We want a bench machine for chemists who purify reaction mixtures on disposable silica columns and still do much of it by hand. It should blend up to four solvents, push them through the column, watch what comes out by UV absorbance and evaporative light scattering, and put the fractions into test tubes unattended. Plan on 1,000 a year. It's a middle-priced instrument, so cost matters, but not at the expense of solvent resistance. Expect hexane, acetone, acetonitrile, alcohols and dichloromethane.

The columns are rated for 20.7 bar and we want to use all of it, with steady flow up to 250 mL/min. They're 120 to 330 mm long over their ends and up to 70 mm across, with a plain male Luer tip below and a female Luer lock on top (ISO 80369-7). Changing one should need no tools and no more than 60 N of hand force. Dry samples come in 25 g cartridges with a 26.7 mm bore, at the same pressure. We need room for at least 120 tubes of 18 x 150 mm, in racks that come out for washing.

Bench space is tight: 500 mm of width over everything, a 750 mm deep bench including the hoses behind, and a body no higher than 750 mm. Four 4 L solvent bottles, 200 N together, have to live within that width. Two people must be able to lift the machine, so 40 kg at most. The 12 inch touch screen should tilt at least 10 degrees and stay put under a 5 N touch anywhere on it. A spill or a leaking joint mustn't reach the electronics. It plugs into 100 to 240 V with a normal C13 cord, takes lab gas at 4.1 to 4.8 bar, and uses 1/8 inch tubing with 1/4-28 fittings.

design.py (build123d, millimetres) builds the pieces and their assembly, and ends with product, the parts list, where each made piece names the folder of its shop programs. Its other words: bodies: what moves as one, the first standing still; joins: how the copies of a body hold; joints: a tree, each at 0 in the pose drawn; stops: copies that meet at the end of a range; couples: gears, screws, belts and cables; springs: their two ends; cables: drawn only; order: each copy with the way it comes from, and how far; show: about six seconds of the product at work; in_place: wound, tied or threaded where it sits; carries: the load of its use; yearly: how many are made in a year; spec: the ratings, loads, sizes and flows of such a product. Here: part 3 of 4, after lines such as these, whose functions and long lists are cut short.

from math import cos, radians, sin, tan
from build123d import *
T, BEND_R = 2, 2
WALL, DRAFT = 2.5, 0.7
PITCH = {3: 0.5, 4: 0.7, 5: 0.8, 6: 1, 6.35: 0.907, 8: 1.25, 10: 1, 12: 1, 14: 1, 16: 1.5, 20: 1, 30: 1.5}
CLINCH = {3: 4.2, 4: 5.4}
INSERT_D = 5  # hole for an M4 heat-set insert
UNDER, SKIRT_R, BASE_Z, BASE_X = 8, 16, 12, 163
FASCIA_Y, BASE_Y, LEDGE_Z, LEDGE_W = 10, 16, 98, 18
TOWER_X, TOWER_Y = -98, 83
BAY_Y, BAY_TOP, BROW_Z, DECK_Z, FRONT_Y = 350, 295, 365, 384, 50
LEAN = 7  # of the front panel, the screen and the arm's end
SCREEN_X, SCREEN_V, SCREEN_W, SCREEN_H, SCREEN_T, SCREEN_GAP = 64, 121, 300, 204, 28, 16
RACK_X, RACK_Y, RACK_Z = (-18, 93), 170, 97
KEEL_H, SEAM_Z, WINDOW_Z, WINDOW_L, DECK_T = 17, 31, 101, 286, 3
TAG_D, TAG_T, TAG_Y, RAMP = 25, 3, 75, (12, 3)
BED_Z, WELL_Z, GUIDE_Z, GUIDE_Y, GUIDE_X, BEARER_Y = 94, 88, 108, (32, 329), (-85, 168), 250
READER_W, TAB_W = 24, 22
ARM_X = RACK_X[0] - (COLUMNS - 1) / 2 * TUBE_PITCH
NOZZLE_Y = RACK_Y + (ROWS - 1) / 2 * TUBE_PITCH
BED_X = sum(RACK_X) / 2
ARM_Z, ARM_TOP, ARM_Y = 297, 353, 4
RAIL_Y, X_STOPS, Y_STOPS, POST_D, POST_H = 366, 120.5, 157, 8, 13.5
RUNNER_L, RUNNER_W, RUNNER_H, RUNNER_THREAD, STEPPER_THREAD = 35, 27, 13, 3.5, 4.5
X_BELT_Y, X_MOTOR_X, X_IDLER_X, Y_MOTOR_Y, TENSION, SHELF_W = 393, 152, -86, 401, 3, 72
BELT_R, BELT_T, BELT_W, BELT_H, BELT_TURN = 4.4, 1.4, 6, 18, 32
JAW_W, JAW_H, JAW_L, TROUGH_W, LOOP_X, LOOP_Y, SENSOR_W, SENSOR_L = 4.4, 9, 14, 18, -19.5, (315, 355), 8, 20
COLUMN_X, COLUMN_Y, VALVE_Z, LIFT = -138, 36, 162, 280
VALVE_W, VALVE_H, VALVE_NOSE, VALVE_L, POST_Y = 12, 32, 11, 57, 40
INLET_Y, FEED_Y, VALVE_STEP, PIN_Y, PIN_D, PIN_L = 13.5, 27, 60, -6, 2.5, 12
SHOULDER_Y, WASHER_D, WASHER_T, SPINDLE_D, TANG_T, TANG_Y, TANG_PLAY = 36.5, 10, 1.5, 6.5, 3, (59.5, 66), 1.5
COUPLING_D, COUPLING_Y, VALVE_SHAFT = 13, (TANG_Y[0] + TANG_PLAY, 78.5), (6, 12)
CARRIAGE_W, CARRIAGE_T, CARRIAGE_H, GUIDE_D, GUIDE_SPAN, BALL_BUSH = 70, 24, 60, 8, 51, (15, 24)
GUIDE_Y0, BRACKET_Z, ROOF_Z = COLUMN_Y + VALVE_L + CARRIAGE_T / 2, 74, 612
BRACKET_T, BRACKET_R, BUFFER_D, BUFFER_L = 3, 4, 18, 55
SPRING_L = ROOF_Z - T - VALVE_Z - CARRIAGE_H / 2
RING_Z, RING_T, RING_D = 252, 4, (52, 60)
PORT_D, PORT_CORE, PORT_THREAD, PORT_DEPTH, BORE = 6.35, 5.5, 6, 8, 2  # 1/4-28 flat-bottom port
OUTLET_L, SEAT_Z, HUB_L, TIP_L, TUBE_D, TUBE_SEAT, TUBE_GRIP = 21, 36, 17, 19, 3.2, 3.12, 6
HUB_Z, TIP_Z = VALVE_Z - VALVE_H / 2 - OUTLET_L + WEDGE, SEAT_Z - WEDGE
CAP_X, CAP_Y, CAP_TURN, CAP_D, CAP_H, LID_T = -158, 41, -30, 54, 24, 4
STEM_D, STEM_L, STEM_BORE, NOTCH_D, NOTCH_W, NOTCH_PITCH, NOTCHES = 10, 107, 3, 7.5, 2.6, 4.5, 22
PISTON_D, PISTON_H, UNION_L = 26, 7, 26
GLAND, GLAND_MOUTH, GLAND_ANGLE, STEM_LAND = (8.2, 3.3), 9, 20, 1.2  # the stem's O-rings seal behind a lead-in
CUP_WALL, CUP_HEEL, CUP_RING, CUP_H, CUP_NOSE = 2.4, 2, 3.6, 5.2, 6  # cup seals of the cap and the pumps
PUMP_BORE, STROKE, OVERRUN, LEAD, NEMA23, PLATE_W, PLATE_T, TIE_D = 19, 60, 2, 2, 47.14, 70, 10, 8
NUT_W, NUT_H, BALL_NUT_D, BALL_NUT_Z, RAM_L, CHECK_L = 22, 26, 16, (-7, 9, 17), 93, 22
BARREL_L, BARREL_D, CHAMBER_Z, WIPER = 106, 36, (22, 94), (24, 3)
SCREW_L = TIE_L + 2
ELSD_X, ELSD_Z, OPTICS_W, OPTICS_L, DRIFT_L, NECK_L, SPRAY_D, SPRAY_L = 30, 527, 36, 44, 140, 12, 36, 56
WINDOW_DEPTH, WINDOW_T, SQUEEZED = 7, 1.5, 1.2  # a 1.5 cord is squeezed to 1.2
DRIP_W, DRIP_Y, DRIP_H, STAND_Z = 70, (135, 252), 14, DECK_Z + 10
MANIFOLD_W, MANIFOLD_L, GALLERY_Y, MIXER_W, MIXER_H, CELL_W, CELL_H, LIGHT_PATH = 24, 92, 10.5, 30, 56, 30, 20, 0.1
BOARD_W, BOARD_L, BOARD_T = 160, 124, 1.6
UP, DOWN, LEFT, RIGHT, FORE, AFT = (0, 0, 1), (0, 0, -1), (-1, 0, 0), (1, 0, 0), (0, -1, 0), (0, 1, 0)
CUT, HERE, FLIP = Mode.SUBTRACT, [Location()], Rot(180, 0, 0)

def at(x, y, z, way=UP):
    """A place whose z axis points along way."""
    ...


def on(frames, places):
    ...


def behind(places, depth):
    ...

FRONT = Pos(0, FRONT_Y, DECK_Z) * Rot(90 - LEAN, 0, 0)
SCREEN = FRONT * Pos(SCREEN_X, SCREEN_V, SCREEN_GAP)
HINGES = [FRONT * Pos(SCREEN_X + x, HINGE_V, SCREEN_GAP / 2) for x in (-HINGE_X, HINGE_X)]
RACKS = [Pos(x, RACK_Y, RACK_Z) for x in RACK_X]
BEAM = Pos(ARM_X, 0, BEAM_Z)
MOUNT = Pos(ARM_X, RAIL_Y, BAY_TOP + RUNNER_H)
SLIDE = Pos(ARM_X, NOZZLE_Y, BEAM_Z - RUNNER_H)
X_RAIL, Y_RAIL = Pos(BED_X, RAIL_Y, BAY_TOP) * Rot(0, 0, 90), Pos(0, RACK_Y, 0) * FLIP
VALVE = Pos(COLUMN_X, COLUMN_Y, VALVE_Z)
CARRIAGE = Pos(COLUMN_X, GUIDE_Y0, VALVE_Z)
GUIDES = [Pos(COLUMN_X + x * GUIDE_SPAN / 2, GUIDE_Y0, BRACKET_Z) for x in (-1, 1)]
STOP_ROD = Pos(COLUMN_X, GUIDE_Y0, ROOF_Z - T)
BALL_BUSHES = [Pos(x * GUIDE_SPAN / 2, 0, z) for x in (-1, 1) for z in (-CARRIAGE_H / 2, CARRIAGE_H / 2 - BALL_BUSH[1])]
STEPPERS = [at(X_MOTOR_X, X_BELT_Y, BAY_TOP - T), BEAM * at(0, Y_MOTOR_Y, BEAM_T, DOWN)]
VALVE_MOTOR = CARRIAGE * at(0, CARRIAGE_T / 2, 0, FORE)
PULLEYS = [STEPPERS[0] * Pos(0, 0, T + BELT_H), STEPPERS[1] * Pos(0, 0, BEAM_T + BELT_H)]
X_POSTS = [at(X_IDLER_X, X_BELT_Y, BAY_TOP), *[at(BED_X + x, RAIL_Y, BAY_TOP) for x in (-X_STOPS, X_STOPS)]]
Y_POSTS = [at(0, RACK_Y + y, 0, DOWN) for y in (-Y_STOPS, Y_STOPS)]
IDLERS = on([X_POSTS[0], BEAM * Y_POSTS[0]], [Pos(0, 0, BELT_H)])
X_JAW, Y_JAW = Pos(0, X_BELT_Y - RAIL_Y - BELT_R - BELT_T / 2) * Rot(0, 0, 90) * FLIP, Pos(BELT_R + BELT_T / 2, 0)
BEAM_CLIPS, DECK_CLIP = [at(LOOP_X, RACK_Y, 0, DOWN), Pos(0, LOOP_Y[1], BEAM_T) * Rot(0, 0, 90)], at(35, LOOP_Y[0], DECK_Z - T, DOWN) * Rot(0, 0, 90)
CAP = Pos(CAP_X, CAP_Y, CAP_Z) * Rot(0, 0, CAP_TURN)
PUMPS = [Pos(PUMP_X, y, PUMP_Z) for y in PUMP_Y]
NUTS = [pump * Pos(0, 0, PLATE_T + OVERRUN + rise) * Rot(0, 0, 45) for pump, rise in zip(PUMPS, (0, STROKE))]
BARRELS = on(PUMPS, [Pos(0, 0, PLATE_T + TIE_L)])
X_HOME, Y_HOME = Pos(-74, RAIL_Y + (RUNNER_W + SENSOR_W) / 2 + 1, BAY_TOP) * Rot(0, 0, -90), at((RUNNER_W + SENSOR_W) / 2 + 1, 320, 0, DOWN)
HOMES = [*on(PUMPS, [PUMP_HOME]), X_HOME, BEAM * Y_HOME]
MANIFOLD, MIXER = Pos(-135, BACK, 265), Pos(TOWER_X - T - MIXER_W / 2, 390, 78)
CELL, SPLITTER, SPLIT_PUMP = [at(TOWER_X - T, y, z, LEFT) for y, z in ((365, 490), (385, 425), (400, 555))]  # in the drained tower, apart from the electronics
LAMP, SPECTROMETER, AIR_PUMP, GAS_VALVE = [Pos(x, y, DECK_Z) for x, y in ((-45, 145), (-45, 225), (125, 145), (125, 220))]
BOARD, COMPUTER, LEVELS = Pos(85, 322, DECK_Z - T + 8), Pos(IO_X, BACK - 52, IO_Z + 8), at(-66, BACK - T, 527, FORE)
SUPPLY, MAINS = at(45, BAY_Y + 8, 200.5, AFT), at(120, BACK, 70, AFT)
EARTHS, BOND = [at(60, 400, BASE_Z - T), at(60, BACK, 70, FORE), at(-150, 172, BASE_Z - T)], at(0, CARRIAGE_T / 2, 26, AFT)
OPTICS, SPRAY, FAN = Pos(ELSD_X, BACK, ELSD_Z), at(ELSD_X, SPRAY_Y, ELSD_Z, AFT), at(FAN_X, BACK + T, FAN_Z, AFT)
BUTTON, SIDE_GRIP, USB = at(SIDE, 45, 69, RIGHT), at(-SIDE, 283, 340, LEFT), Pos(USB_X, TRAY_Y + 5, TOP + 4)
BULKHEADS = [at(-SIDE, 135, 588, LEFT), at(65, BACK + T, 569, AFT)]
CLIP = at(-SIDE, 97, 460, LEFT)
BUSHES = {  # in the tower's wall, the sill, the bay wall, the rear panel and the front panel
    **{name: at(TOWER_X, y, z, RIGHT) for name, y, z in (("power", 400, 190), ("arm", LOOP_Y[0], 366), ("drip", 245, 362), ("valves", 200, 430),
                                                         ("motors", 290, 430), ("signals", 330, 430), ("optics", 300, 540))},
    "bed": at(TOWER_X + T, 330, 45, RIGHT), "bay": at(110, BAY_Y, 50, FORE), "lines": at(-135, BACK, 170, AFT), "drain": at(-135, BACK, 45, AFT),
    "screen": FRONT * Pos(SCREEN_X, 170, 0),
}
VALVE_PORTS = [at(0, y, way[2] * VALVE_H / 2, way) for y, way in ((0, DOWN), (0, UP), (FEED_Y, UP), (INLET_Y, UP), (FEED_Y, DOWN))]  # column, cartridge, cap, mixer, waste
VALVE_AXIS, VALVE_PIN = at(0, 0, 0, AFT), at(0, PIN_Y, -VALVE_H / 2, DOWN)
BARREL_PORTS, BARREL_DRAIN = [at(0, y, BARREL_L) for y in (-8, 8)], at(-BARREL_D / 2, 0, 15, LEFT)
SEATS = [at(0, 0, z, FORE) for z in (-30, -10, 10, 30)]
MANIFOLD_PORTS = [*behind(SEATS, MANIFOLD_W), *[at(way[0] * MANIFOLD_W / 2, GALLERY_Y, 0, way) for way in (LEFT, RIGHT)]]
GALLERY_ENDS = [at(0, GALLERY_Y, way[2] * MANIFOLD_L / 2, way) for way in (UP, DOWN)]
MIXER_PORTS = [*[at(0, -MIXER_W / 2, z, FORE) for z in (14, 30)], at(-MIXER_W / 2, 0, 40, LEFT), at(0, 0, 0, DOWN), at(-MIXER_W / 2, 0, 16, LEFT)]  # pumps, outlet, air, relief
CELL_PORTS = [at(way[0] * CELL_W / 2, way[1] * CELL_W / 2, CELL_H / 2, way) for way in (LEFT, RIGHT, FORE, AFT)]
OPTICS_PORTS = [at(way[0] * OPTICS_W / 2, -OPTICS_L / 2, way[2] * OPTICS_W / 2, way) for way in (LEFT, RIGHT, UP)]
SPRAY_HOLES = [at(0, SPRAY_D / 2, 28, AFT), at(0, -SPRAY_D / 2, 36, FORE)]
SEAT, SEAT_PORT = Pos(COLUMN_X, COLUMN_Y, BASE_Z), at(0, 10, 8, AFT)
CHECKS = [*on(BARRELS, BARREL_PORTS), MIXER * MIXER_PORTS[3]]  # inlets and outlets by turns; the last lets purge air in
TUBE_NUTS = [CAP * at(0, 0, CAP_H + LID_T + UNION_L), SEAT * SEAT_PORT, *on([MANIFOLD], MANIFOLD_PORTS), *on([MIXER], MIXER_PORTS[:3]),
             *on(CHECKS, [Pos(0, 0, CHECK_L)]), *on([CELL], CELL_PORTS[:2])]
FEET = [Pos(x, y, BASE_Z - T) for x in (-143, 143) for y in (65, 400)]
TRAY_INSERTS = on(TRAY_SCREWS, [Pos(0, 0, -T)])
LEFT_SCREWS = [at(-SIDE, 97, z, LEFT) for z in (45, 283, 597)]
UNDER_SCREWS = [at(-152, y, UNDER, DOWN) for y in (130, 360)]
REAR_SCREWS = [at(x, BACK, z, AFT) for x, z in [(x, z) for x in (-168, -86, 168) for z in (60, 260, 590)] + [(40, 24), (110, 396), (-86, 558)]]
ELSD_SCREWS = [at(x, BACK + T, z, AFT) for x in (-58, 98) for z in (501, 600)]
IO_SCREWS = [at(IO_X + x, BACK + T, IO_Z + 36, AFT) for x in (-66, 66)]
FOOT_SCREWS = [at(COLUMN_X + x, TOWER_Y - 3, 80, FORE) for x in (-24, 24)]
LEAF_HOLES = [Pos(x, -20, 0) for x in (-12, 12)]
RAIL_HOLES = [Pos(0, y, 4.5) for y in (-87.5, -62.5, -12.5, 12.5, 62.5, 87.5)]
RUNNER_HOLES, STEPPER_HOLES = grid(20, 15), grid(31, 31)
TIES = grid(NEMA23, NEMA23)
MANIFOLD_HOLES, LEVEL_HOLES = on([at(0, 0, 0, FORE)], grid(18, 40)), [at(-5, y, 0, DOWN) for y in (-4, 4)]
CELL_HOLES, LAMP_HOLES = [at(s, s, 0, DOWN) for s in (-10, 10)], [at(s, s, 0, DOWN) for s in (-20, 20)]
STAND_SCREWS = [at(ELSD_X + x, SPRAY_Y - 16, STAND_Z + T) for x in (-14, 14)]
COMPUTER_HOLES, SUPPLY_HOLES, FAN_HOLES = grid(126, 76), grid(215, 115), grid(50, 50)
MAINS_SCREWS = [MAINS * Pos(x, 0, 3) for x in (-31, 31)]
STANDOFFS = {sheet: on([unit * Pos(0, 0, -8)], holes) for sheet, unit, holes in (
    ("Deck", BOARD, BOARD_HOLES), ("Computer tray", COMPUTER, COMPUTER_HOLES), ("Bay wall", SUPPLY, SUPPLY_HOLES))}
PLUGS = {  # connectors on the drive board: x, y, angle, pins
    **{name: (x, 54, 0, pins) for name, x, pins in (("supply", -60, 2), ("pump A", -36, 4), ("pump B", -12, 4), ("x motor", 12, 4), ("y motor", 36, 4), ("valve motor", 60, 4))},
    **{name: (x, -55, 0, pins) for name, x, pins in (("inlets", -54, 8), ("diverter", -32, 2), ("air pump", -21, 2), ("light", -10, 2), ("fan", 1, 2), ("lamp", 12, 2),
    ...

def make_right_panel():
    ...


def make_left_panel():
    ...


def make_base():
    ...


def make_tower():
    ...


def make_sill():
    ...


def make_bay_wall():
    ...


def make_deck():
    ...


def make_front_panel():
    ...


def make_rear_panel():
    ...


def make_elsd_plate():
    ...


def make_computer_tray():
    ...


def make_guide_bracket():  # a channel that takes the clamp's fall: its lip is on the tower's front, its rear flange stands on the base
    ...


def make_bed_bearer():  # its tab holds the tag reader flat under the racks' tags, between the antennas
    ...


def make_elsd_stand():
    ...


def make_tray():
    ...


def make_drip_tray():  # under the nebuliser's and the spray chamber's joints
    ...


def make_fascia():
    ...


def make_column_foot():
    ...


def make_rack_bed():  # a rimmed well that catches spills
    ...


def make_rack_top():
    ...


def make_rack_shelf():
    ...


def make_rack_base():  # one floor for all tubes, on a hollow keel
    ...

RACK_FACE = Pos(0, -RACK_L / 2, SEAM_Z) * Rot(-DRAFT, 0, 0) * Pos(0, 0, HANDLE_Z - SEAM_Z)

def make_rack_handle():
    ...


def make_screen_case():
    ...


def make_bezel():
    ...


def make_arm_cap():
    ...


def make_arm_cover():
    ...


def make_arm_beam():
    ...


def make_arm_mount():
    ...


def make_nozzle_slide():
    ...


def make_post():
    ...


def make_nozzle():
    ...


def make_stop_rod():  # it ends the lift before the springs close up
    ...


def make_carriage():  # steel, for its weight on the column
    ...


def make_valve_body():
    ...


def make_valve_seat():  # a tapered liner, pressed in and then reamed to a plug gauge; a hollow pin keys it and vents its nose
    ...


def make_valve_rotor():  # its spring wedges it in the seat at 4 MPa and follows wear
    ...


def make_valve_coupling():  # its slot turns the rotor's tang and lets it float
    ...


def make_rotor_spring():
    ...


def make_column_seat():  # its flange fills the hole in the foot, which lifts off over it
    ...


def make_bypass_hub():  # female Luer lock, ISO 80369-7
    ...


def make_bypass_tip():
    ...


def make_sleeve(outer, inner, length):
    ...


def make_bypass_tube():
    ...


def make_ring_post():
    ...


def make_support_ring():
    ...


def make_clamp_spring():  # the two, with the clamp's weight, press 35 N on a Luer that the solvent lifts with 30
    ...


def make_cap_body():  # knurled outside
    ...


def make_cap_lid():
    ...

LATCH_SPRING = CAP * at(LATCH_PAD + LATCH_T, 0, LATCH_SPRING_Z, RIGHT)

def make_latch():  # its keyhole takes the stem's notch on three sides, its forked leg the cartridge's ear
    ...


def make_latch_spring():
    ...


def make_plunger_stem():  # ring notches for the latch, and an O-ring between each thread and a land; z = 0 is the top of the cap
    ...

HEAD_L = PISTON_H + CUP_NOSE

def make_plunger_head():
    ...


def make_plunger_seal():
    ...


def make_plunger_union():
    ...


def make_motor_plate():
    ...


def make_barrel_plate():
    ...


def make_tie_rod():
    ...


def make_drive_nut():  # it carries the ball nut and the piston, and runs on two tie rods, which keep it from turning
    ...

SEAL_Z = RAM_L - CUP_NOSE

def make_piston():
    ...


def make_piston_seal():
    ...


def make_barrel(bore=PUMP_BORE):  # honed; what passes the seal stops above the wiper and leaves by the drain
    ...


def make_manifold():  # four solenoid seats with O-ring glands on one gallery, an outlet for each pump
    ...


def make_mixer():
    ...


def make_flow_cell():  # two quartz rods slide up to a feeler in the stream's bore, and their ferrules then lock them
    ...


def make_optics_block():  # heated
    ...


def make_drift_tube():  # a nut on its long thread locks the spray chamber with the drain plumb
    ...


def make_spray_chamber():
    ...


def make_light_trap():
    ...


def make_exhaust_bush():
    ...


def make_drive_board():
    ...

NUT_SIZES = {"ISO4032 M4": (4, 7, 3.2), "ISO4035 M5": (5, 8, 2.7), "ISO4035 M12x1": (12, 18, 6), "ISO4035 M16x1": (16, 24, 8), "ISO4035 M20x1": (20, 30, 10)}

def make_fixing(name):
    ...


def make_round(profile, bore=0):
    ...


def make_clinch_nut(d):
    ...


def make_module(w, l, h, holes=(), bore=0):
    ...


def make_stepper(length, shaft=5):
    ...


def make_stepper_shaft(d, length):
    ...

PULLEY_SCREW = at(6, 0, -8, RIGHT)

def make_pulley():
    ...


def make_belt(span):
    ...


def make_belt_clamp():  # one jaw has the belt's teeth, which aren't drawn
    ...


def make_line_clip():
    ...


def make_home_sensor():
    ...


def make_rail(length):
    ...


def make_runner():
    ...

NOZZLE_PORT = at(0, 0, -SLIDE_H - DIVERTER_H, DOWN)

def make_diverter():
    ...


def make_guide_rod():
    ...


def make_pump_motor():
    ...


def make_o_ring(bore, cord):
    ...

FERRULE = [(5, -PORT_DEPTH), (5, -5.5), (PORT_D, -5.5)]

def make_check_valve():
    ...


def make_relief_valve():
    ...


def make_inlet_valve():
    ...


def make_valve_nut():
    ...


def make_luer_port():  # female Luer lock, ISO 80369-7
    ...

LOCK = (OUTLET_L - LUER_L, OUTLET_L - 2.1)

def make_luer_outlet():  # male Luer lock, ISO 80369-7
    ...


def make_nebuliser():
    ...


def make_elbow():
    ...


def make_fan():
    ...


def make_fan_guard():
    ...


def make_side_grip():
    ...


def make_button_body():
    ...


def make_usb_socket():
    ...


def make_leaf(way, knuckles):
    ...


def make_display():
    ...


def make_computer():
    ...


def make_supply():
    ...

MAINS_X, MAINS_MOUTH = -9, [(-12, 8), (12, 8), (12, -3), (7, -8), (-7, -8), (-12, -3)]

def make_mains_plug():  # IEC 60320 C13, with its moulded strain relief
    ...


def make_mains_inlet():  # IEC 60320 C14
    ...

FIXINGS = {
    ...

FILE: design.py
    "Fan screw": ("ISO4762 M4x35", on([FAN * Pos(0, 0, 26.6)], FAN_HOLES)),
    "Impactor pin": ("ISO4026 M6x25", [SPRAY * SPRAY_HOLES[1] * Pos(0, 0, 3)]),
    "Seat nut": ("ISO4035 M5", behind([SEAT], T)),
    "Chamber nut": ("ISO4035 M20x1", [SPRAY * Pos(0, 0, SPRAY_L)]),
    "Earth nut": ("ISO4032 M4", on(EARTHS, [Pos(0, 0, T + 1.3)])),
    "Bulkhead nut": ("ISO4035 M12x1", behind(BULKHEADS, T)),
    "Button nut": ("ISO4035 M16x1", behind([BUTTON], T)),
}

# Pressed-in parts, each with the sheet that takes it
CLINCH_M4 = [(sheet, place) for sheet, screws, depth in (
    ("Tower", [*LEFT_SCREWS, CLIP, *REAR_SCREWS[3:6], REAR_SCREWS[11]], 2 * T), ("Tower", FOOT_SCREWS, 3 + T), ("Right panel", REAR_SCREWS[6:9], 2 * T),
    ("Base", [*UNDER_SCREWS, REAR_SCREWS[9]], 2 * T), ("Deck", STAND_SCREWS, STAND_Z - DECK_Z + 2 * T), ("Deck", REAR_SCREWS[10:11], 2 * T), ("Bay wall", X_POSTS, T),
    ("Left panel", REAR_SCREWS[:3], 2 * T), ("Rear panel", ELSD_SCREWS + IO_SCREWS, 2 * T), ("ELSD plate", on([FAN], FAN_HOLES), T),
) for place in behind(screws, depth)]
PRESSED = {
    "M4 clinch nut": CLINCH_M4,
    "M3 clinch nut": [("Bay wall", p) for p in behind(on([X_RAIL], RAIL_HOLES), 4.5 + T) + behind([X_HOME], T)] + [("Rear panel", p) for p in behind(MAINS_SCREWS, 3 + T)],
    "Standoff": [(sheet, place) for sheet, places in STANDOFFS.items() for place in places],
    "Earth stud": list(zip(["Base", "Rear panel", "Base"], EARTHS)),
    "Cable bush": list(zip(["Tower"] * 7 + ["Sill", "Bay wall", "Rear panel", "Rear panel", "Front panel"], BUSHES.values())),
}
BAY_LIGHT, VAPOURS, READER = at(70, 275, DECK_Z - T, DOWN), [Pos(-130, 335, BASE_Z), Pos(85, 235, DECK_Z)], at(BED_X, BEARER_Y - BEND_R - READER_W / 2, WELL_Z - WALL - T, DOWN)
ROTOR, NEBULISER, EXHAUST = VALVE * VALVE_AXIS, SPRAY * Pos(0, 0, -T) * FLIP, OPTICS * at(0, T, 0, AFT)
PLUNGER, DRIFT = CAP * Pos(0, 0, CAP_H + LID_T), SPRAY * Pos(0, 0, SPRAY_L + NECK_L)
BARBS, RELIEF, GUIDE_PORTS = [SPRAY * SPRAY_HOLES[0], *on(BARRELS, [BARREL_DRAIN])], MIXER * MIXER_PORTS[4], on([CELL], CELL_PORTS[2:])
WINDOWS, OPTICS_HEATER = on(on([OPTICS], OPTICS_PORTS[::2]), [Pos(0, 0, -WINDOW_DEPTH - WINDOW_T)]), OPTICS * at(0, -OPTICS_L / 2, -OPTICS_W / 2, DOWN)
NOSE = [(10.5, -WINDOW_DEPTH), (10.5, 1.5 - WINDOW_DEPTH), (12, 1.5 - WINDOW_DEPTH), (12, 0)]
FLANGELESS = [*FERRULE, (PORT_D, 3), (9.5, 3), (9.5, 15), (8, 16)]
BUMPERS = [FRONT * Pos(SCREEN_X + x, 40) * FLIP for x in (-90, 90)]  # they take a finger's push on the screen


def placed(places, piece):
    return [place * piece for place in places]


def fixings(name):
    return placed(FIXINGS[name][1], make_fixing(FIXINGS[name][0]))


def pressed(name, piece):
    return placed([place for _, place in PRESSED[name]], piece)


if __name__ == "__main__":
    assembly = Compound(children=[
        Location() * make_base(),  # Base-1
        Location() * make_right_panel(),  # Right panel-1
        Location() * make_left_panel(),  # Left panel-1
        Location() * make_tower(),  # Tower-1
        Location() * make_sill(),  # Sill-1
        Location() * make_bay_wall(),  # Bay wall-1
        Location() * make_deck(),  # Deck-1
        FRONT * make_front_panel(),  # Front panel-1
        Location() * make_rear_panel(),  # Rear panel-1
        Location() * make_elsd_plate(),  # ELSD plate-1
        Location() * make_computer_tray(),  # Computer tray-1
        Location() * make_guide_bracket(),  # Guide bracket-1
        Location() * make_bed_bearer(),  # Bed bearer-1
        Location() * make_elsd_stand(),  # ELSD stand-1
        Location() * make_tray(),  # Tray-1
        Location() * make_drip_tray(),  # Drip tray-1
        at(0, FASCIA_Y, 0, FORE) * make_fascia(),  # Fascia-1
        at(0, TOWER_Y, 0, FORE) * make_column_foot(),  # Column foot-1
        Location() * make_rack_bed(),  # Rack bed-1
        *placed(RACKS, make_rack_top()),  # Rack top
        *placed(on(RACKS, [Pos(0, 0, SEAM_Z)]), make_rack_shelf()),  # Rack shelf
        *placed(RACKS, make_rack_base()),  # Rack base
        *placed(on(RACKS, [Pos(RACK_FACE.position)]), make_rack_handle()),  # Rack handle
        *placed(on(RACKS, [Pos(0, TAG_Y, KEEL_H)]), make_round([(TAG_D, -TAG_T), (TAG_D, 0)])),  # Rack tag
        SCREEN * make_screen_case(),  # Screen case-1
        SCREEN * make_bezel(),  # Bezel-1
        SCREEN * make_display(),  # Display-1
        *placed(HINGES, make_leaf(-1, [(-20, -10), (10, 20)])),  # Fixed leaf
        *placed(HINGES, make_leaf(1, [(-10, 10)])),  # Moving leaf
        *placed(BUMPERS, make_round([(16.8, -SCREEN_GAP), (20, 0)])),  # Bumper
        *placed(TRAY_INSERTS, make_round([(INSERT_D, -4), (INSERT_D, 0)], 4)),  # Tray insert
        *placed(FEET, make_round([(21, -10), (25, 0)])),  # Foot
        SIDE_GRIP * make_side_grip(),  # Side grip-1
        BUTTON * make_button_body(),  # Power switch-1
        BUTTON * make_round([(15, 0), (15, 2.5), (11, 3.5)]),  # Power button-1
        USB * make_usb_socket(),  # USB socket-1
        BEAM * make_arm_cover(),  # Arm cover-1
        Pos(ARM_X, ARM_Y, ARM_TOP) * Rot(90 - LEAN, 0, 0) * make_arm_cap(),  # Arm cap-1
        BEAM * make_arm_beam(),  # Arm beam-1
        MOUNT * make_arm_mount(),  # Arm mount-1
        SLIDE * make_nozzle_slide(),  # Nozzle slide-1
        SLIDE * make_diverter(),  # Diverter valve-1
        SLIDE * NOZZLE_PORT * make_nozzle(),  # Nozzle-1
        SLIDE * NOZZLE_PORT * Pos(0, 0, 1) * make_sleeve(9.2, 7.96, 3.5),  # Earth clip-1
        X_RAIL * make_rail(2 * X_STOPS - POST_D - 1),  # X rail-1
        MOUNT * Pos(0, 0, -RUNNER_H) * Rot(0, 0, 90) * make_runner(),  # X runner-1
        BEAM * Y_RAIL * make_rail(2 * Y_STOPS - POST_D - 1),  # Y rail-1
        SLIDE * Pos(0, 0, RUNNER_H) * FLIP * make_runner(),  # Y runner-1
        *placed(X_POSTS + on([BEAM], Y_POSTS), make_post()),  # Post
        *placed(STEPPERS, make_stepper(25)),  # Stepper motor
        *placed(STEPPERS, make_stepper_shaft(5, 24)),  # Stepper shaft
        *placed(PULLEYS, make_pulley()),  # Pulley
        *placed(IDLERS, make_round([(13, -4.2), (13, -3.3), (2 * BELT_R, -3.3), (2 * BELT_R, 3.3), (13, 3.3), (13, 4.2)], 7.4)),  # Idler
        *placed(IDLERS, make_round([(7.4, -4.5), (7.4, 4.5)], 4.05)),  # Idler race
        IDLERS[0] * make_belt(X_MOTOR_X - X_IDLER_X),  # X belt-1
        Pos(IDLERS[1].position) * Rot(0, 0, 90) * make_belt(Y_MOTOR_Y - RACK_Y + Y_STOPS),  # Y belt-1
        *placed([MOUNT * X_JAW, SLIDE * Y_JAW], make_belt_clamp()),  # Belt clamp
        *placed([*on([BEAM], BEAM_CLIPS), DECK_CLIP], make_line_clip()),  # Line clip
        *placed(HOMES, make_home_sensor()),  # Home sensor
        *placed(GUIDES, make_guide_rod()),  # Guide rod
        STOP_ROD * make_stop_rod(),  # Stop rod-1
        CARRIAGE * make_carriage(),  # Carriage-1
        *placed(on([CARRIAGE], BALL_BUSHES), make_sleeve(BALL_BUSH[0] + 0.01, GUIDE_D + 0.04, BALL_BUSH[1])),  # Ball bush
        *placed(on(GUIDES, [Pos(0, 0, ROOF_Z - T - BRACKET_Z - SPRING_L)]), make_clamp_spring()),  # Clamp spring
        *placed(GUIDES, make_sleeve(BUFFER_D, GUIDE_D - 0.4, BUFFER_L)),  # Buffer
        VALVE_MOTOR * make_stepper(56, VALVE_SHAFT[0]),  # Valve motor-1
        VALVE_MOTOR * make_stepper_shaft(*VALVE_SHAFT),  # Valve shaft-1
        ROTOR * make_valve_coupling(),  # Valve coupling-1
        ROTOR * Pos(0, 0, VALVE_L - WASHER_T) * make_sleeve(WASHER_D, SPINDLE_D + 0.1, WASHER_T),  # Thrust washer-1
        VALVE * make_valve_body(),  # Valve body-1
        ROTOR * make_valve_seat(),  # Valve seat-1
        VALVE * VALVE_PIN * FLIP * make_sleeve(PIN_D + 0.04, 1.5, PIN_L),  # Seat pin-1

        ROTOR * make_valve_rotor(),  # Valve rotor-1
        ROTOR * Pos(0, 0, SHOULDER_Y) * make_rotor_spring(),  # Rotor spring-1
        VALVE * VALVE_PORTS[0] * make_luer_outlet(),  # Luer outlet-1
        VALVE * VALVE_PORTS[1] * make_luer_port(),  # Luer port-1
        *placed(on([VALVE], VALVE_PORTS[2:]), make_valve_nut()),  # Valve nut
        VALVE * Pos(0, POST_Y, VALVE_H / 2) * make_ring_post(),  # Ring post-1
        Pos(COLUMN_X, COLUMN_Y, RING_Z) * make_support_ring(),  # Support ring-1
        SEAT * make_column_seat(),  # Column seat-1
        Pos(COLUMN_X, COLUMN_Y, HUB_Z) * make_bypass_hub(),  # Bypass hub-1
        Pos(COLUMN_X, COLUMN_Y, TIP_Z + TIP_L - TUBE_GRIP) * make_bypass_tube(),  # Bypass tube-1
        Pos(COLUMN_X, COLUMN_Y, TIP_Z) * make_bypass_tip(),  # Bypass tip-1
        CAP * make_cap_body(),  # Cap body-1
        CAP * make_cap_lid(),  # Cap lid-1
        CAP * make_latch(),  # Latch-1
        LATCH_SPRING * make_latch_spring(),  # Latch spring-1
        PLUNGER * make_plunger_stem(),  # Plunger stem-1
        PLUNGER * Pos(0, 0, -STEM_L) * make_plunger_head(),  # Plunger head-1
        PLUNGER * Pos(0, 0, -STEM_L - PISTON_H) * FLIP * make_plunger_seal(),  # Plunger seal-1
        PLUNGER * Pos(0, 0, -STEM_L - PISTON_H - CUP_RING) * make_o_ring(21.5, 2),  # Plunger O-ring-1
        *placed(on([PLUNGER], [Pos(0, 0, STEM_LAND + 1), Pos(0, 0, -STEM_L - STEM_LAND - 1)]), make_o_ring(6, 1.2)),  # Stem O-ring
        PLUNGER * make_plunger_union(),  # Plunger union-1
        *placed(PUMPS, make_pump_motor()),  # Pump motor
        *placed(PUMPS, make_round([(8, -10), (8, SCREW_L)])),  # Lead screw
        *placed(PUMPS, make_motor_plate()),  # Motor plate
        *placed(on(PUMPS, on(TIES, [Pos(0, 0, PLATE_T)])), make_tie_rod()),  # Tie rod
        *placed(BARRELS, make_barrel_plate()),  # Barrel plate
        *placed(BARRELS, make_barrel()),  # Barrel
        *placed(NUTS, make_drive_nut()),  # Drive nut
        *placed(NUTS, make_round([(BALL_NUT_D, BALL_NUT_Z[0]), (BALL_NUT_D, BALL_NUT_Z[1]), (14, BALL_NUT_Z[1]), (14, BALL_NUT_Z[2])], 8)),  # Ball nut
        *placed(on(NUTS, [Pos(0, 0, NUT_H)]), make_piston()),  # Piston
        *placed(on(NUTS, [Pos(0, 0, NUT_H + SEAL_Z)]), make_piston_seal()),  # Piston seal
        *placed(on(NUTS, [Pos(0, 0, NUT_H + SEAL_Z + CUP_RING)]), make_o_ring(14, 2)),  # Piston O-ring
        *placed(BARRELS, make_sleeve(WIPER[0] + 0.1, PUMP_BORE - 0.3, WIPER[1])),  # Wiper
        *placed(CHECKS[::2], make_check_valve()),  # Inlet check valve
        *placed(CHECKS[1::2], make_check_valve()),  # Outlet check valve
        *placed(TUBE_NUTS, make_round(FLANGELESS, BORE)),  # Tube nut
        MANIFOLD * make_manifold(),  # Manifold-1
        *placed(on([MANIFOLD], GALLERY_ENDS), make_round([(4.04, -5), (4.04, 0)])),  # Gallery plug
        *placed(on([MANIFOLD], SEATS), make_inlet_valve()),  # Inlet valve
        *placed(on(on([MANIFOLD], SEATS), [Pos(0, 0, -SQUEEZED / 2)]), make_o_ring(10, 1.5)),  # Inlet O-ring
        MIXER * make_mixer(),  # Mixer-1
        MIXER * Pos(0, 0, MIXER_H) * make_round([(12, -9), (12, 0), (22, 0), (22, 36), (12, 36), (12, 44)]),  # Pressure sensor-1
        RELIEF * make_relief_valve(),  # Relief valve-1
        CELL * make_flow_cell(),  # Flow cell-1
        *placed(GUIDE_PORTS, make_round(FLANGELESS, 1.6)),  # Guide nut
        *placed(GUIDE_PORTS, make_round([(1.6, (LIGHT_PATH - CELL_W) / 2), (1.6, 18)])),  # Light guide
        LAMP * make_module(60, 60, 45, LAMP_HOLES),  # UV lamp-1
        SPECTROMETER * make_module(64, 64, 32, LAMP_HOLES),  # Spectrometer-1
        SPLITTER * make_module(24, 24, 14, [FLIP], 1.5),  # Splitter-1
        SPLIT_PUMP * make_module(30, 30, 45, CELL_HOLES),  # Split pump-1
        AIR_PUMP * make_module(60, 60, 36, LAMP_HOLES),  # Air pump-1
        GAS_VALVE * make_module(30, 30, 40, CELL_HOLES),  # Gas valve-1
        OPTICS * make_optics_block(),  # Optics block-1
        OPTICS_HEATER * make_module(30, 36, 2),  # Optics heater-1
        *placed(WINDOWS, make_round([(10.8, 0), (10.8, WINDOW_T)])),  # Window
        *placed(on(WINDOWS, [Pos(0, 0, -SQUEEZED / 2)]), make_o_ring(8, 1.5)),  # Window O-ring
        DRIFT * make_drift_tube(),  # Drift tube-1
        DRIFT * Pos(0, 0, 11) * make_sleeve(30, 22, DRIFT_L - 22),  # Heater-1
        SPRAY * make_spray_chamber(),  # Spray chamber-1
        NEBULISER * make_nebuliser(),  # Nebuliser-1
        *placed(BARBS, make_round([(6, -7), (6, 0), (9, 0), (9, 4), (4, 4), (4, 11)], 2.5)),  # Drain barb
        OPTICS * OPTICS_PORTS[0] * make_round([*NOSE, (15, 0), (15, 28)]),  # Laser-1
        OPTICS * OPTICS_PORTS[1] * make_light_trap(),  # Light trap-1
        OPTICS * OPTICS_PORTS[2] * make_round([*NOSE, (18, 0), (18, 22)]),
        EXHAUST * make_exhaust_bush(),  # Exhaust bush-1
        EXHAUST * Pos(0, 0, 14) * make_elbow(),  # Exhaust elbow-1
        FAN * make_fan(),  # Fan-1
        FAN * Pos(0, 0, 25) * make_fan_guard(),  # Fan guard-1
        *placed(BULKHEADS, make_round([(12, -12), (12, 0), (15, 0), (15, 6), (9, 6), (9, 10)], 2.4)),  # Bulkhead union
        CLIP * make_round([(4, -6), (4, 0), (7, 0), (5, 20), (8, 20), (8, 23)]),  # Tube peg-1
        BOARD * make_drive_board(),  # Drive board-1
        COMPUTER * make_computer(),  # Computer-1
        SUPPLY * make_supply(),  # Power supply-1
        MAINS * make_mains_inlet(),  # Mains inlet-1
        MAINS * Pos(MAINS_X, 0, 3) * make_mains_plug(),  # Mains plug-1
        *placed(on(EARTHS, [Pos(0, 0, T)]), make_sleeve(8, 4.3, 0.5)),  # Toothed washer
        *placed([*on(EARTHS, [Pos(0, 0, T + 0.5)]), CARRIAGE * BOND], make_sleeve(8, 4.3, 0.8)),  # Earth terminal
        BAY_LIGHT * make_module(160, 12, 3),  # Bay light-1
        *placed(VAPOURS, make_module(30, 20, 16)),  # Vapour sensor
        LEVELS * make_module(18, 24, 36, LEVEL_HOLES),  # Level sensor-1
        READER * make_module(150, READER_W, 5),  # Tag reader-1
        *pressed("M4 clinch nut", make_clinch_nut(4)),  # M4 clinch nut
        *pressed("M3 clinch nut", make_clinch_nut(3)),  # M3 clinch nut
        *pressed("Standoff", make_sleeve(CLINCH[3], 3, 8)),  # Standoff
        *pressed("Earth stud", make_round([(4, 0), (4, 12)])),  # Earth stud
        *pressed("Cable bush", make_round([(22, -6), (22, 0), (25, 0), (25, 1.5)], 18)),  # Cable bush
        *fixings("Tray screw"),  # Tray screw
        *fixings("Fascia screw"),  # Fascia screw
        *fixings("USB screw"),  # USB screw
        *fixings("Bezel screw"),  # Bezel screw
        *fixings("Left screw"),  # Left screw
        *fixings("Rear screw"),  # Rear screw
        *fixings("Plate screw"),  # Plate screw
        *fixings("Foot screw"),  # Foot screw
        *fixings("Stand screw"),  # Stand screw
        *fixings("Hinge screw"),  # Hinge screw
        *fixings("Screen screw"),  # Screen screw
        *fixings("X rail screw"),  # X rail screw
        *fixings("Y rail screw"),  # Y rail screw
        *fixings("X motor screw"),  # X motor screw
        *fixings("Y motor screw"),  # Y motor screw
        *fixings("Valve motor screw"),  # Valve motor screw
        *fixings("Idler screw"),  # Idler screw
        *fixings("Stop screw"),  # Stop screw
        *fixings("Shaft screw"),  # Shaft screw
        *fixings("X belt screw"),  # X belt screw
        *fixings("Y belt screw"),  # Y belt screw
        *fixings("Sensor screw"),  # Sensor screw
        *fixings("Mount screw"),  # Mount screw
        *fixings("Beam screw"),  # Beam screw
        *fixings("Cover screw"),  # Cover screw
        *fixings("Slide screw"),  # Slide screw
        *fixings("Diverter screw"),  # Diverter screw
        *fixings("Valve screw"),  # Valve screw
        *fixings("Rod screw"),  # Rod screw
        *fixings("Bond screw"),  # Bond screw
        *fixings("Ring screw"),  # Ring screw
        *fixings("Lid screw"),  # Lid screw
        *fixings("Ear stop"),  # Ear stop
        *fixings("Motor bolt"),  # Motor bolt
        *fixings("Tie bolt"),  # Tie bolt
        *fixings("Pump screw"),  # Pump screw
        *fixings("Mixer screw"),  # Mixer screw
        *fixings("Deck screw"),  # Deck screw
        *fixings("Wall screw"),  # Wall screw
        *fixings("Manifold screw"),  # Manifold screw
        *fixings("Level screw"),  # Level screw
        *fixings("Board screw"),  # Board screw
        *fixings("Computer screw"),  # Computer screw
        *fixings("Supply screw"),  # Supply screw
        *fixings("Mains screw"),  # Mains screw
        *fixings("Fan screw"),  # Fan screw
        *fixings("Impactor pin"),  # Impactor pin
        *fixings("Seat nut"),  # Seat nut
        *fixings("Chamber nut"),  # Chamber nut
        *fixings("Earth nut"),  # Earth nut
        *fixings("Bulkhead nut"),  # Bulkhead nut
        *fixings("Button nut"),  # Button nut
    ])


def c(*names):
    """Copies by name: "Post-2" is one, "Post" is the first, and a set of fixings is all of them."""
    counts = {name: len(FIXINGS[name][1]) if name in FIXINGS else 1 for name in names}
    return [copy for name in names for copy in ([name] if name[-1].isdigit() else some(name, 1, counts[name]))]


def some(name, first, last):
    return [f"{name}-{k}" for k in range(first, last + 1)]


def xyz(place, out=0):
    return [round(v, 2) for v in (place * Pos(0, 0, out)).position]


def way_of(place, sign=1):
    return [round(sign * v, 4) + 0 for v in place.z_axis.direction]


def thread(male, d, z0, z1, places=HERE, pitch=None):
    return [{"male": male, "d": d, "pitch": pitch or PITCH[d], "from": xyz(p, z0), "to": xyz(p, z1)} for p in places]


def made(material, finish, *threads, **more):
    return {"material": material, "finish": finish, "threads": sum(threads, []), **more}


def bought(name, finish, grams, *threads, **more):
    return {"bought": name, "finish": finish, "grams": grams, "threads": sum(threads, []), **more}


def put(names, way=UP, travel=30, **more):
    return [{"put": c(*names.split(", ")), "from": list(way), "travel": travel, **more}]


def lead(names, *path, **more):
    return [{"put": c(*names.split(", ")), "path": [list(move) for move in path], **more}]


def along(name, places, numbers=None, travel=20, sign=1, out=()):
    """Puts copies in along their own axes, those that come from one side together; out is their further way."""
    sides = {}
    for k in numbers or range(1, len(places) + 1):
        sides.setdefault(tuple(way_of(places[k - 1], sign)), []).append(f"{name}-{k}")
    return [{"put": copies, "path": [[travel * v for v in way], *map(list, out)]} for way, copies in sides.items()]


def screw(name, *numbers, travel=None, out=()):
    standard, places = FIXINGS[name]
    return along(name, places, numbers, travel or (12 if standard in NUT_SIZES else float(standard.split("x")[1]) + 1), out=out)


def fitted(sheet):
    """A sheet, and the fasteners that are pressed into it."""
    return put(sheet) + [step for name, seats in PRESSED.items() if name != "Cable bush" and (numbers := [k for k, seat in enumerate(seats, 1) if seat[0] == sheet])
                         for step in along(name, [p for _, p in seats], numbers, 25, -1 if name in ("Standoff", "Earth stud") else 1)]


def group(name, steps, *path, **more):
    return [{"group": name, "steps": steps}, {"put": ["@" + name], "path": [list(move) for move in path], **more}]


def pump(k):
    n = lambda names: ", ".join(f"{name}-{k}" for name in names.split(", "))
    four = range(4 * k - 3, 4 * k + 1)
    piston = put(n("Drive nut")) + put(n("Ball nut"), DOWN) + put(n("Piston")) + put(n("Piston seal")) + [{"put": [f"Piston O-ring-{k}"], "in_place": "opened"}]
    barrel = (put(n("Barrel plate")) + put(n("Barrel")) + put(n("Wiper"), DOWN) + put(f"Drain barb-{k + 1}", LEFT) + put(n("Inlet check valve, Outlet check valve"))
              + along("Tube nut", TUBE_NUTS, (10 + 2 * k, 11 + 2 * k)))
    steps = (put(n("Pump motor, Lead screw")) + put(n("Motor plate"), UP, 100) + put(n("Home sensor")) + screw("Sensor screw", k) + put(", ".join(f"Tie rod-{j}" for j in four))
             + screw("Motor bolt", *four) + group(f"piston {k}", piston, (0, 0, 110)) + group(f"barrel {k}", barrel, (0, 0, 110)) + screw("Tie bolt", *four))
    return group(f"pump {k}", steps, (-100, 0, 0))


def rack(k):
    steps = put(f"Rack base-{k}") + put(f"Rack tag-{k}", DOWN) + put(f"Rack shelf-{k}") + put(f"Rack top-{k}") + put(f"Rack handle-{k}", FORE)
    return group(f"rack {k}", steps, (0, -340, 0))


def line(d, finish, *points):
    """A tube or cable through points; a place stands for a straight end, and (body, ...) for a point that moves."""
    stops = []
    for k, point in enumerate(points):
        body, point = point if isinstance(point, tuple) and isinstance(point[0], str) else ("frame", point)
        way = way_of(point, 1 if k == 0 else -1) if isinstance(point, Location) else None
        stops.append([body, xyz(point) if way else [round(v, 1) for v in point], way])
    for k, stop in enumerate(stops):
        chord = Vector(stops[min(k + 1, len(stops) - 1)][1]) - Vector(stops[max(k - 1, 0)][1])
        stop[2] = stop[2] or [round(v, 3) for v in chord.normalized()]
    return {"d": d, "finish": finish, "through": stops}


def tube(*points, finish="white plastic"):
    return line(TUBE_D, finish, *points)


def wires(terminals, *points, d=1.4):
    """Leads side by side, one from each terminal."""
    leads = [line(d, f"{colour} plastic", terminal, *points) for terminal, colour in zip(terminals, ("red", "black", "blue", "white"))]
    for k, wire in enumerate(leads):
        for stop in wire["through"][1:]:
            beside = Vector(stop[2]).cross(Vector(1, 2, 3)).normalized() * d * (k - (len(leads) - 1) / 2)
            stop[1] = [round(v, 2) for v in Vector(stop[1]) + beside]
    return leads


def nut(k):
    return TUBE_NUTS[k - 1] * Pos(0, 0, 16)


def plug(name):
    x, y, angle, pins = PLUGS[name]
    pitch = 3.96 if name == "supply" else 2.5  # JST VH and XH
    return [BOARD * Pos(x, y, BOARD_T) * Rot(0, 0, angle) * Pos(pitch * (k - (pins - 1) / 2), 0) for k in range(pins)]


def bush(name, du=0, dv=0, inward=True):
    """Two points that lead straight through a cable bush."""
    return [tuple((BUSHES[name] * Pos(du, dv, z)).position) for z in ((10, -14) if inward else (-14, 10))]


def to_arm(du, dv):
    """From the tower through the clip under the deck, and round a free loop to the arm."""
    return [*bush("arm", du, dv, False), *[(x, LOOP_Y[0] + du, 376 + dv) for x in (15, 33, 44)], (62, 335, 370 + dv), ("arm", (ARM_X + 45, LOOP_Y[1] - du, 359 + dv))]


def to_nozzle(du, dv):
    """On through the beam's two clips, and round a loop that rolls in the cover's trough."""
    way = [(4, LOOP_Y[1] - du, 355), (-24, LOOP_Y[1] - du, 356), (-32, 358, 343), (-21, 355, 334), *[(LOOP_X + du, y, 335) for y in (338, 300, 176, 165)],
           (LOOP_X + du, 148, 320), (LOOP_X + du, 170, 305)]
    return [*to_arm(du, dv), *[("arm", (ARM_X + x, y, z + dv)) for x, y, z in way], ("nozzle", (ARM_X + LOOP_X + du, NOZZLE_Y - 35, 305 + dv))]


def to_waste(du, dv):
    """Out through the rear panel and down to the bench."""
    return [*bush("lines", du, dv, False), (-140 + 3 * du, 480, 90), (-140 + 4 * du, 540, 2.5)]


def coil(k):
    """Loops of a line that lies in the tray and leans on its rim."""
    r = 92 + 7 * (k % 3)
    angles = [radians(100 + 45 * j) for j in range(10)]
    return [(85 + r * cos(a), 270 + 1.35 * r * sin(a), 664 + 3.5 * k + 0.5 * j + (14 + 2 * k) * sin(a) + 14 * cos(a)) for j, a in enumerate(angles)]


STEEL, ALU, SHEET, GREY, BLACK = "stainless steel 316", "aluminium 6061-T6", "aluminium 5052-H32", "#aab9bb paint", "black plastic"
PURPLE, PALE, TAN, BRIGHT = "#8a3a8f plastic", "#d4d4d6 plastic", "#c9ae86 plastic", "stainless steel"
PORT_IN, PORT_OUT = lambda places: thread(False, PORT_D, 0, -PORT_THREAD, places), thread(True, PORT_D, -1.1, -5.5)
STEPPER, PUMP_MOTOR = "NEMA 17 stepper motor 24 V 1 A 0.18 Nm", "NEMA 23 stepper motor 24 V 1.4 A, 0.4 Nm at 530 rpm, with 8 x 2 ball screw"
VALVE_STEPPER = "geared NEMA 17 stepper motor 24 V 1 A 3 Nm with absolute encoder 5 V"
HINGE, SWITCH, IDLER = "friction torque hinge 1.2 Nm", "16 mm momentary push switch 24 V", "GT2 idler with ball bearing"
pieces = {
    **{name: made(SHEET, GREY) for name in ("Base", "Right panel", "Left panel", "Tower", "Sill", "Bay wall", "Deck", "Front panel", "Rear panel",
                                            "ELSD plate", "Computer tray", "Guide bracket", "Bed bearer", "ELSD stand", "Arm cover")},
    "Tray": made("PP", PURPLE), "Fascia": made("PP", PURPLE),
    **{name: made("PP", PALE) for name in ("Column foot", "Rack bed", "Rack top", "Rack shelf", "Rack base", "Rack handle")},
    "Screen case": made("ABS", "#2b2b2d plastic"), "Bezel": made("ABS", "#2b2b2d plastic"), "Arm cap": made("ABS", "white plastic"),
    **{name: made(ALU, "aluminium") for name in ("Arm beam", "Arm mount", "Nozzle slide", "Post", "Motor plate")},
    "Barrel plate": made(ALU, "aluminium", thread(False, 30, 0, PLATE_T)),
    "Nozzle": made(STEEL, BRIGHT, PORT_OUT), "Stop rod": made("stainless steel 303", BRIGHT), "Tie rod": made("stainless steel 303", BRIGHT),
    "Carriage": made("stainless steel 303", BRIGHT), "Clamp spring": made("spring steel", "blackened steel"), "Latch spring": made("stainless steel 304", BRIGHT),
    "Valve body": made(STEEL, BRIGHT, PORT_IN(VALVE_PORTS), thread(False, 5, 0, -7, [at(0, POST_Y, VALVE_H / 2)])),
    "Valve rotor": made(STEEL, BRIGHT), "Valve seat": made("PTFE", "white plastic"),
    "Ring post": made("stainless steel 303", BRIGHT, thread(True, 5, -1.5, -6)), "Support ring": made("stainless steel 304", BRIGHT),
    "Column seat": made(STEEL, BRIGHT, thread(True, 5, -1.5, -8)), "Bypass hub": made("ETFE", BLACK), "Bypass tip": made("ETFE", BLACK), "Bypass tube": made(STEEL, BRIGHT),
    "Cap body": made(ALU, "aluminium"), "Cap lid": made(SHEET, "aluminium"), "Latch": made("stainless steel 304", BRIGHT),
    "Plunger stem": made(STEEL, BRIGHT, thread(True, 8, STEM_LAND + 2, 10), thread(True, 8, -STEM_L - STEM_LAND - 2, -STEM_L - 11)),
    "Plunger head": made(STEEL, BRIGHT, thread(False, 8, -GLAND[1], -HEAD_L)), "Plunger seal": made("PTFE", "white plastic"),
    "Plunger union": made(STEEL, BRIGHT, thread(False, 8, GLAND[1], 12)),
    "Barrel": made(STEEL, BRIGHT, thread(True, 30, 0, PLATE_T - 2.4)), "Piston": made("ETFE", "white plastic", thread(True, 14, -1.6, -8)),
    "Drive nut": made("phosphor bronze", "bronze", thread(False, 14, NUT_H, BALL_NUT_Z[1])),
    "Manifold": made(STEEL, BRIGHT, PORT_IN(MANIFOLD_PORTS)), "Mixer": made(STEEL, BRIGHT), "Flow cell": made(STEEL, BRIGHT),
    "Optics block": made(STEEL, "blackened steel", thread(False, 16, 0, -12, [at(0, 0, 0, AFT)]), thread(False, 20, 0, -9.5, [at(0, -OPTICS_L, 0, FORE)]),
                         thread(False, 12, 0, -WINDOW_DEPTH, OPTICS_PORTS)),
    "Drift tube": made(STEEL, BRIGHT, thread(True, 20, -1.6, -NECK_L - 8), thread(True, 20, DRIFT_L + 1.6, DRIFT_L + 8)),
    "Spray chamber": made(STEEL, BRIGHT, thread(False, 20, SPRAY_L, SPRAY_L - 10)),
    "Light trap": made(STEEL, "blackened steel", thread(True, 12, -1.6, -5.5)), "Exhaust bush": made("ETFE", BLACK, thread(True, 16, -2.4, -11)),
    "Drive board": made("FR4", "green plastic"),
    "Valve coupling": made("stainless steel 303", BRIGHT), "Rotor spring": made("stainless steel 304", BRIGHT),
    "Piston seal": made("PTFE", "white plastic"), "Drip tray": made("PP", PALE),
    "Display": bought("12.1 inch LED-backlit touch display 24 V 8 W", "#b9bccf plastic", 620),
    "Fixed leaf": bought(HINGE, BLACK, 40, thread(False, 4, 0, -8, LEAF_HOLES)), "Moving leaf": bought(HINGE, BLACK, 35, thread(False, 4, 0, 8, LEAF_HOLES)),
    "Foot": {"bought": "FOOT 25x10"}, "Bumper": {"bought": "FOOT 20x16"}, "Tray insert": {"bought": "INSERT M4x4"}, "Side grip": bought("press-in pocket handle", "dark grey plastic", 20),
    "Power switch": bought(SWITCH, BLACK, 10, thread(True, 16, 0, -20, pitch=1)), "Power button": bought(SWITCH, BLACK, 1),
    "USB socket": bought("panel USB-A socket with lead", BLACK, 10),
    "Diverter valve": bought("three-way PTFE solenoid valve 24 V 3 W", "white plastic", 40, PORT_IN([NOZZLE_PORT]), material="PTFE"),
    **{f"{axis} {part}": bought(f"MGN12C linear guide, {length} long", "steel", grams, threads) for axis, length in (("X", 232), ("Y", 305))
       for part, grams, threads in (("rail", 0.65 * length, []), ("runner", 35, thread(False, 3, RUNNER_H, RUNNER_H - RUNNER_THREAD, RUNNER_HOLES)))},
    "Stepper motor": bought(STEPPER, "blackened steel", 170, thread(False, 3, 0, -STEPPER_THREAD, STEPPER_HOLES)), "Stepper shaft": bought(STEPPER, "steel", 5),
    "Valve motor": bought(VALVE_STEPPER, "blackened steel", 420, thread(False, 3, 0, -STEPPER_THREAD, STEPPER_HOLES)), "Valve shaft": bought(VALVE_STEPPER, "steel", 5),
    "Thrust washer": bought("steel-backed PTFE thrust washer 6.6 x 10 x 1.5", "steel", 0.5), "Buffer": bought("hollow rubber spring 7.6 x 18 x 55, 70 Shore A", "black rubber", 14, material="rubber NBR"),
    "Guide rod": bought("hardened stainless linear shaft 8 h6 x 536, tapped M5", BRIGHT, 207, thread(False, 5, 0, -10, [at(0, 0, ROOF_Z - T - BRACKET_Z), FLIP])),
    "Ball bush": bought("linear ball bearing KH0824", "steel", 11), "Seat pin": bought("stainless spring pin ISO 8752 2.5 x 12", BRIGHT, 0.3),
    "Belt clamp": bought("toothed GT2 belt clamp", "aluminium", 1), "Line clip": bought("push-in cable clip", BLACK, 0.4, material="PA6"),
    "Home sensor": bought("inductive proximity sensor 8 x 20, range 2.5, 5 V", BLACK, 4), "Rack tag": bought("passive RFID disc tag 25, cased in PP", BLACK, 1.5, material="PP"),
    "Luer port": bought("female Luer lock adapter 1/4-28", BRIGHT, 4, thread(True, PORT_D, 0.5, -5.5), material=STEEL),
    "Luer outlet": bought("male Luer lock adapter 1/4-28", BRIGHT, 9, thread(True, PORT_D, 0.5, -5.5), thread(False, 8, *LOCK, pitch=2.5), material=STEEL),
    "Valve nut": bought("steel nut and ETFE ferrule 1/4-28 for 1/8 inch tube", BRIGHT, 5, thread(True, PORT_D, 3, -5.5), material=STEEL),
    "Pulley": bought("GT2 pulley, 16 teeth", "aluminium", 4, thread(False, 3, 0.5, -3.5, [PULLEY_SCREW])),
    "Idler": bought(IDLER, "aluminium", 3), "Idler race": bought(IDLER, "steel", 2),
    "X belt": bought("GT2 timing belt 508 x 6", "black rubber", 5, material="rubber CR"), "Y belt": bought("GT2 timing belt 808 x 6", "black rubber", 8, material="rubber CR"),
    **{f"{name} O-ring": {"bought": f"ORING {size}", "material": "rubber FFKM"}
       for name, size in (("Piston", "14x2"), ("Plunger", "21.5x2"), ("Stem", "6x1.2"), ("Inlet", "10x1.5"), ("Window", "8x1.5"))},
    "Wiper": bought("FFKM rod wiper 19 x 24 x 3", "black rubber", 1, material="rubber FFKM"),
    "Pump motor": bought(PUMP_MOTOR, "blackened steel", 700), "Lead screw": bought(PUMP_MOTOR, "steel", 40, thread(True, 8, 2, SCREW_L, pitch=LEAD)),
    "Ball nut": bought("greased ball nut 8 x 2 with M14x1 nose", "steel", 24, thread(False, 8, *BALL_NUT_Z[::2], pitch=LEAD), thread(True, 14, *BALL_NUT_Z[1:])),
    **{f"{way} check valve": bought(f"ceramic ball {way.lower()} check valve 1/4-28", BRIGHT, 12, thread(True, PORT_D, 1, -5.5), PORT_IN([at(0, 0, CHECK_L)]), material=STEEL)
       for way in ("Inlet", "Outlet")},
    "Tube nut": bought("flangeless nut and ETFE ferrule 1/4-28 for 1/8 inch tube", TAN, 1, thread(True, PORT_D, 3, -5.5), material="PEEK"),
    "Inlet valve": bought("PTFE cartridge solenoid valve 24 V 2.5 W", "steel", 45, thread(True, 10, -SQUEEZED, -6.5), material="PTFE"),
    "Gallery plug": bought("expander plug 4", BRIGHT, 0.5, material=STEEL),
    "Relief valve": bought("relief valve 1/4-28, set to 24 bar, with FFKM seal", BRIGHT, 22, thread(True, PORT_D, 1, -5.5), material=STEEL),
    "Pressure sensor": bought("pressure transducer 35 bar 5 V with FFKM seal", BRIGHT, 70, thread(True, 12, 0, -9), material=STEEL),
    "Light guide": bought("quartz rod 1.6 on an optical fibre", "clear", 0.2, material="quartz glass"), "Window": bought("quartz window 10.8 x 1.5", "clear", 0.3, material="quartz glass"),
    "Guide nut": bought("flangeless nut and ETFE ferrule 1/4-28 for 1/16 inch tube", TAN, 1, thread(True, PORT_D, 3, -5.5), material="PEEK"),
    "UV lamp": bought("deuterium fibre light source 24 V 12 W", "aluminium", 300, thread(False, 3, 0, -7, LAMP_HOLES)),
    "Spectrometer": bought("diode array spectrometer 200-800 nm, USB 5 V", BLACK, 190, thread(False, 3, 0, -7, LAMP_HOLES)),
    "Splitter": bought("flow splitter tee", BRIGHT, 60, thread(False, 3, 0, -7, [FLIP]), material=STEEL),
    "Split pump": bought("PTFE solenoid metering pump, 20 uL a stroke, normally closed, 24 V 4 W", BLACK, 110, thread(False, 3, 0, -7, CELL_HOLES), material="PTFE"),
    "Gas valve": bought("gas solenoid valve 7 bar 24 V 2 W", BLACK, 90, thread(False, 3, 0, -7, CELL_HOLES)),
    "Air pump": bought("diaphragm air pump 24 V 6 W", BLACK, 220, thread(False, 3, 0, -7, LAMP_HOLES)),
    "Heater": bought("silicone heating sleeve 24 V 60 W with thermistor, thermostat and thermal fuse", "#b5482a plastic", 50),
    "Optics heater": bought("self-regulating PTC heating pad 24 V 10 W, 60 C, with thermal fuse", "#b5482a plastic", 4),
    "Nebuliser": bought("concentric nebuliser", BRIGHT, 40, thread(True, 12, 0, -13), material=STEEL),
    "Drain barb": bought("hose barb M6", BRIGHT, 3, thread(True, 6, 0, -7), material=STEEL),
    "Laser": bought("laser diode module 650 nm 5 mW 5 V, for a case at 70 C", "brass", 20, thread(True, 12, 0, -5.5)),
    "Photodiode": bought("amplified photodiode sensor 5 V with switched gain", BLACK, 15, thread(True, 12, 0, -5.5)),
    "Exhaust elbow": bought("hose elbow M12x1", BRIGHT, 45, thread(True, 12, 0, -9), material=STEEL),
    "Fan": bought("fan 60 x 25, 24 V 2 W", BLACK, 60), "Fan guard": bought("wire fan guard 60", "chrome", 8),
    "Bulkhead union": bought("bulkhead union 35 bar for 1/8 inch tube", BLACK, 4, thread(True, 12, 0, -12), material="ETFE"),
    "Tube peg": bought("tube peg M4", BLACK, 1, thread(True, 4, 0, -6)),
    "Computer": bought("single-board computer 24 V 12 W", "green plastic", 200),
    "Power supply": bought("enclosed power supply 100-240 V to 24 V 320 W", "aluminium", 900),
    "Mains inlet": bought("C14 mains inlet with switch and fuse 5 A", BLACK, 45), "Mains plug": bought("mains cord with moulded C13 plug and strain relief", BLACK, 25),
    "Earth terminal": bought("ring terminal M4", "brass", 0.25), "Toothed washer": bought("toothed lock washer DIN 6797 M4", "zinc steel", 0.15),
    "Earth clip": bought("spring earthing clip 8", BRIGHT, 0.4),
    "Bay light": bought("self-adhesive LED light strip 24 V 2 W", "white plastic", 10), "Vapour sensor": bought("solvent vapour sensor module 5 V", "steel", 12),
    "Tag reader": bought("RFID reader with two antennas, USB 5 V", BLACK, 25),
    "Level sensor": bought("five-channel bubbler level sensor 5 V", BLACK, 30, thread(False, 3, 0, -7, LEVEL_HOLES)),
    "M4 clinch nut": {"bought": "CLINCH M4"}, "M3 clinch nut": {"bought": "CLINCH M3"}, "Standoff": {"bought": "STANDOFF M3x8"},
    "Earth stud": {"bought": "STUD M4x12"}, "Cable bush": bought("press-in cable bushing 22", BLACK, 1, material="PA6"),
    **{name: {"bought": standard, "finish": BRIGHT} for name, (standard, _) in FIXINGS.items()},
}
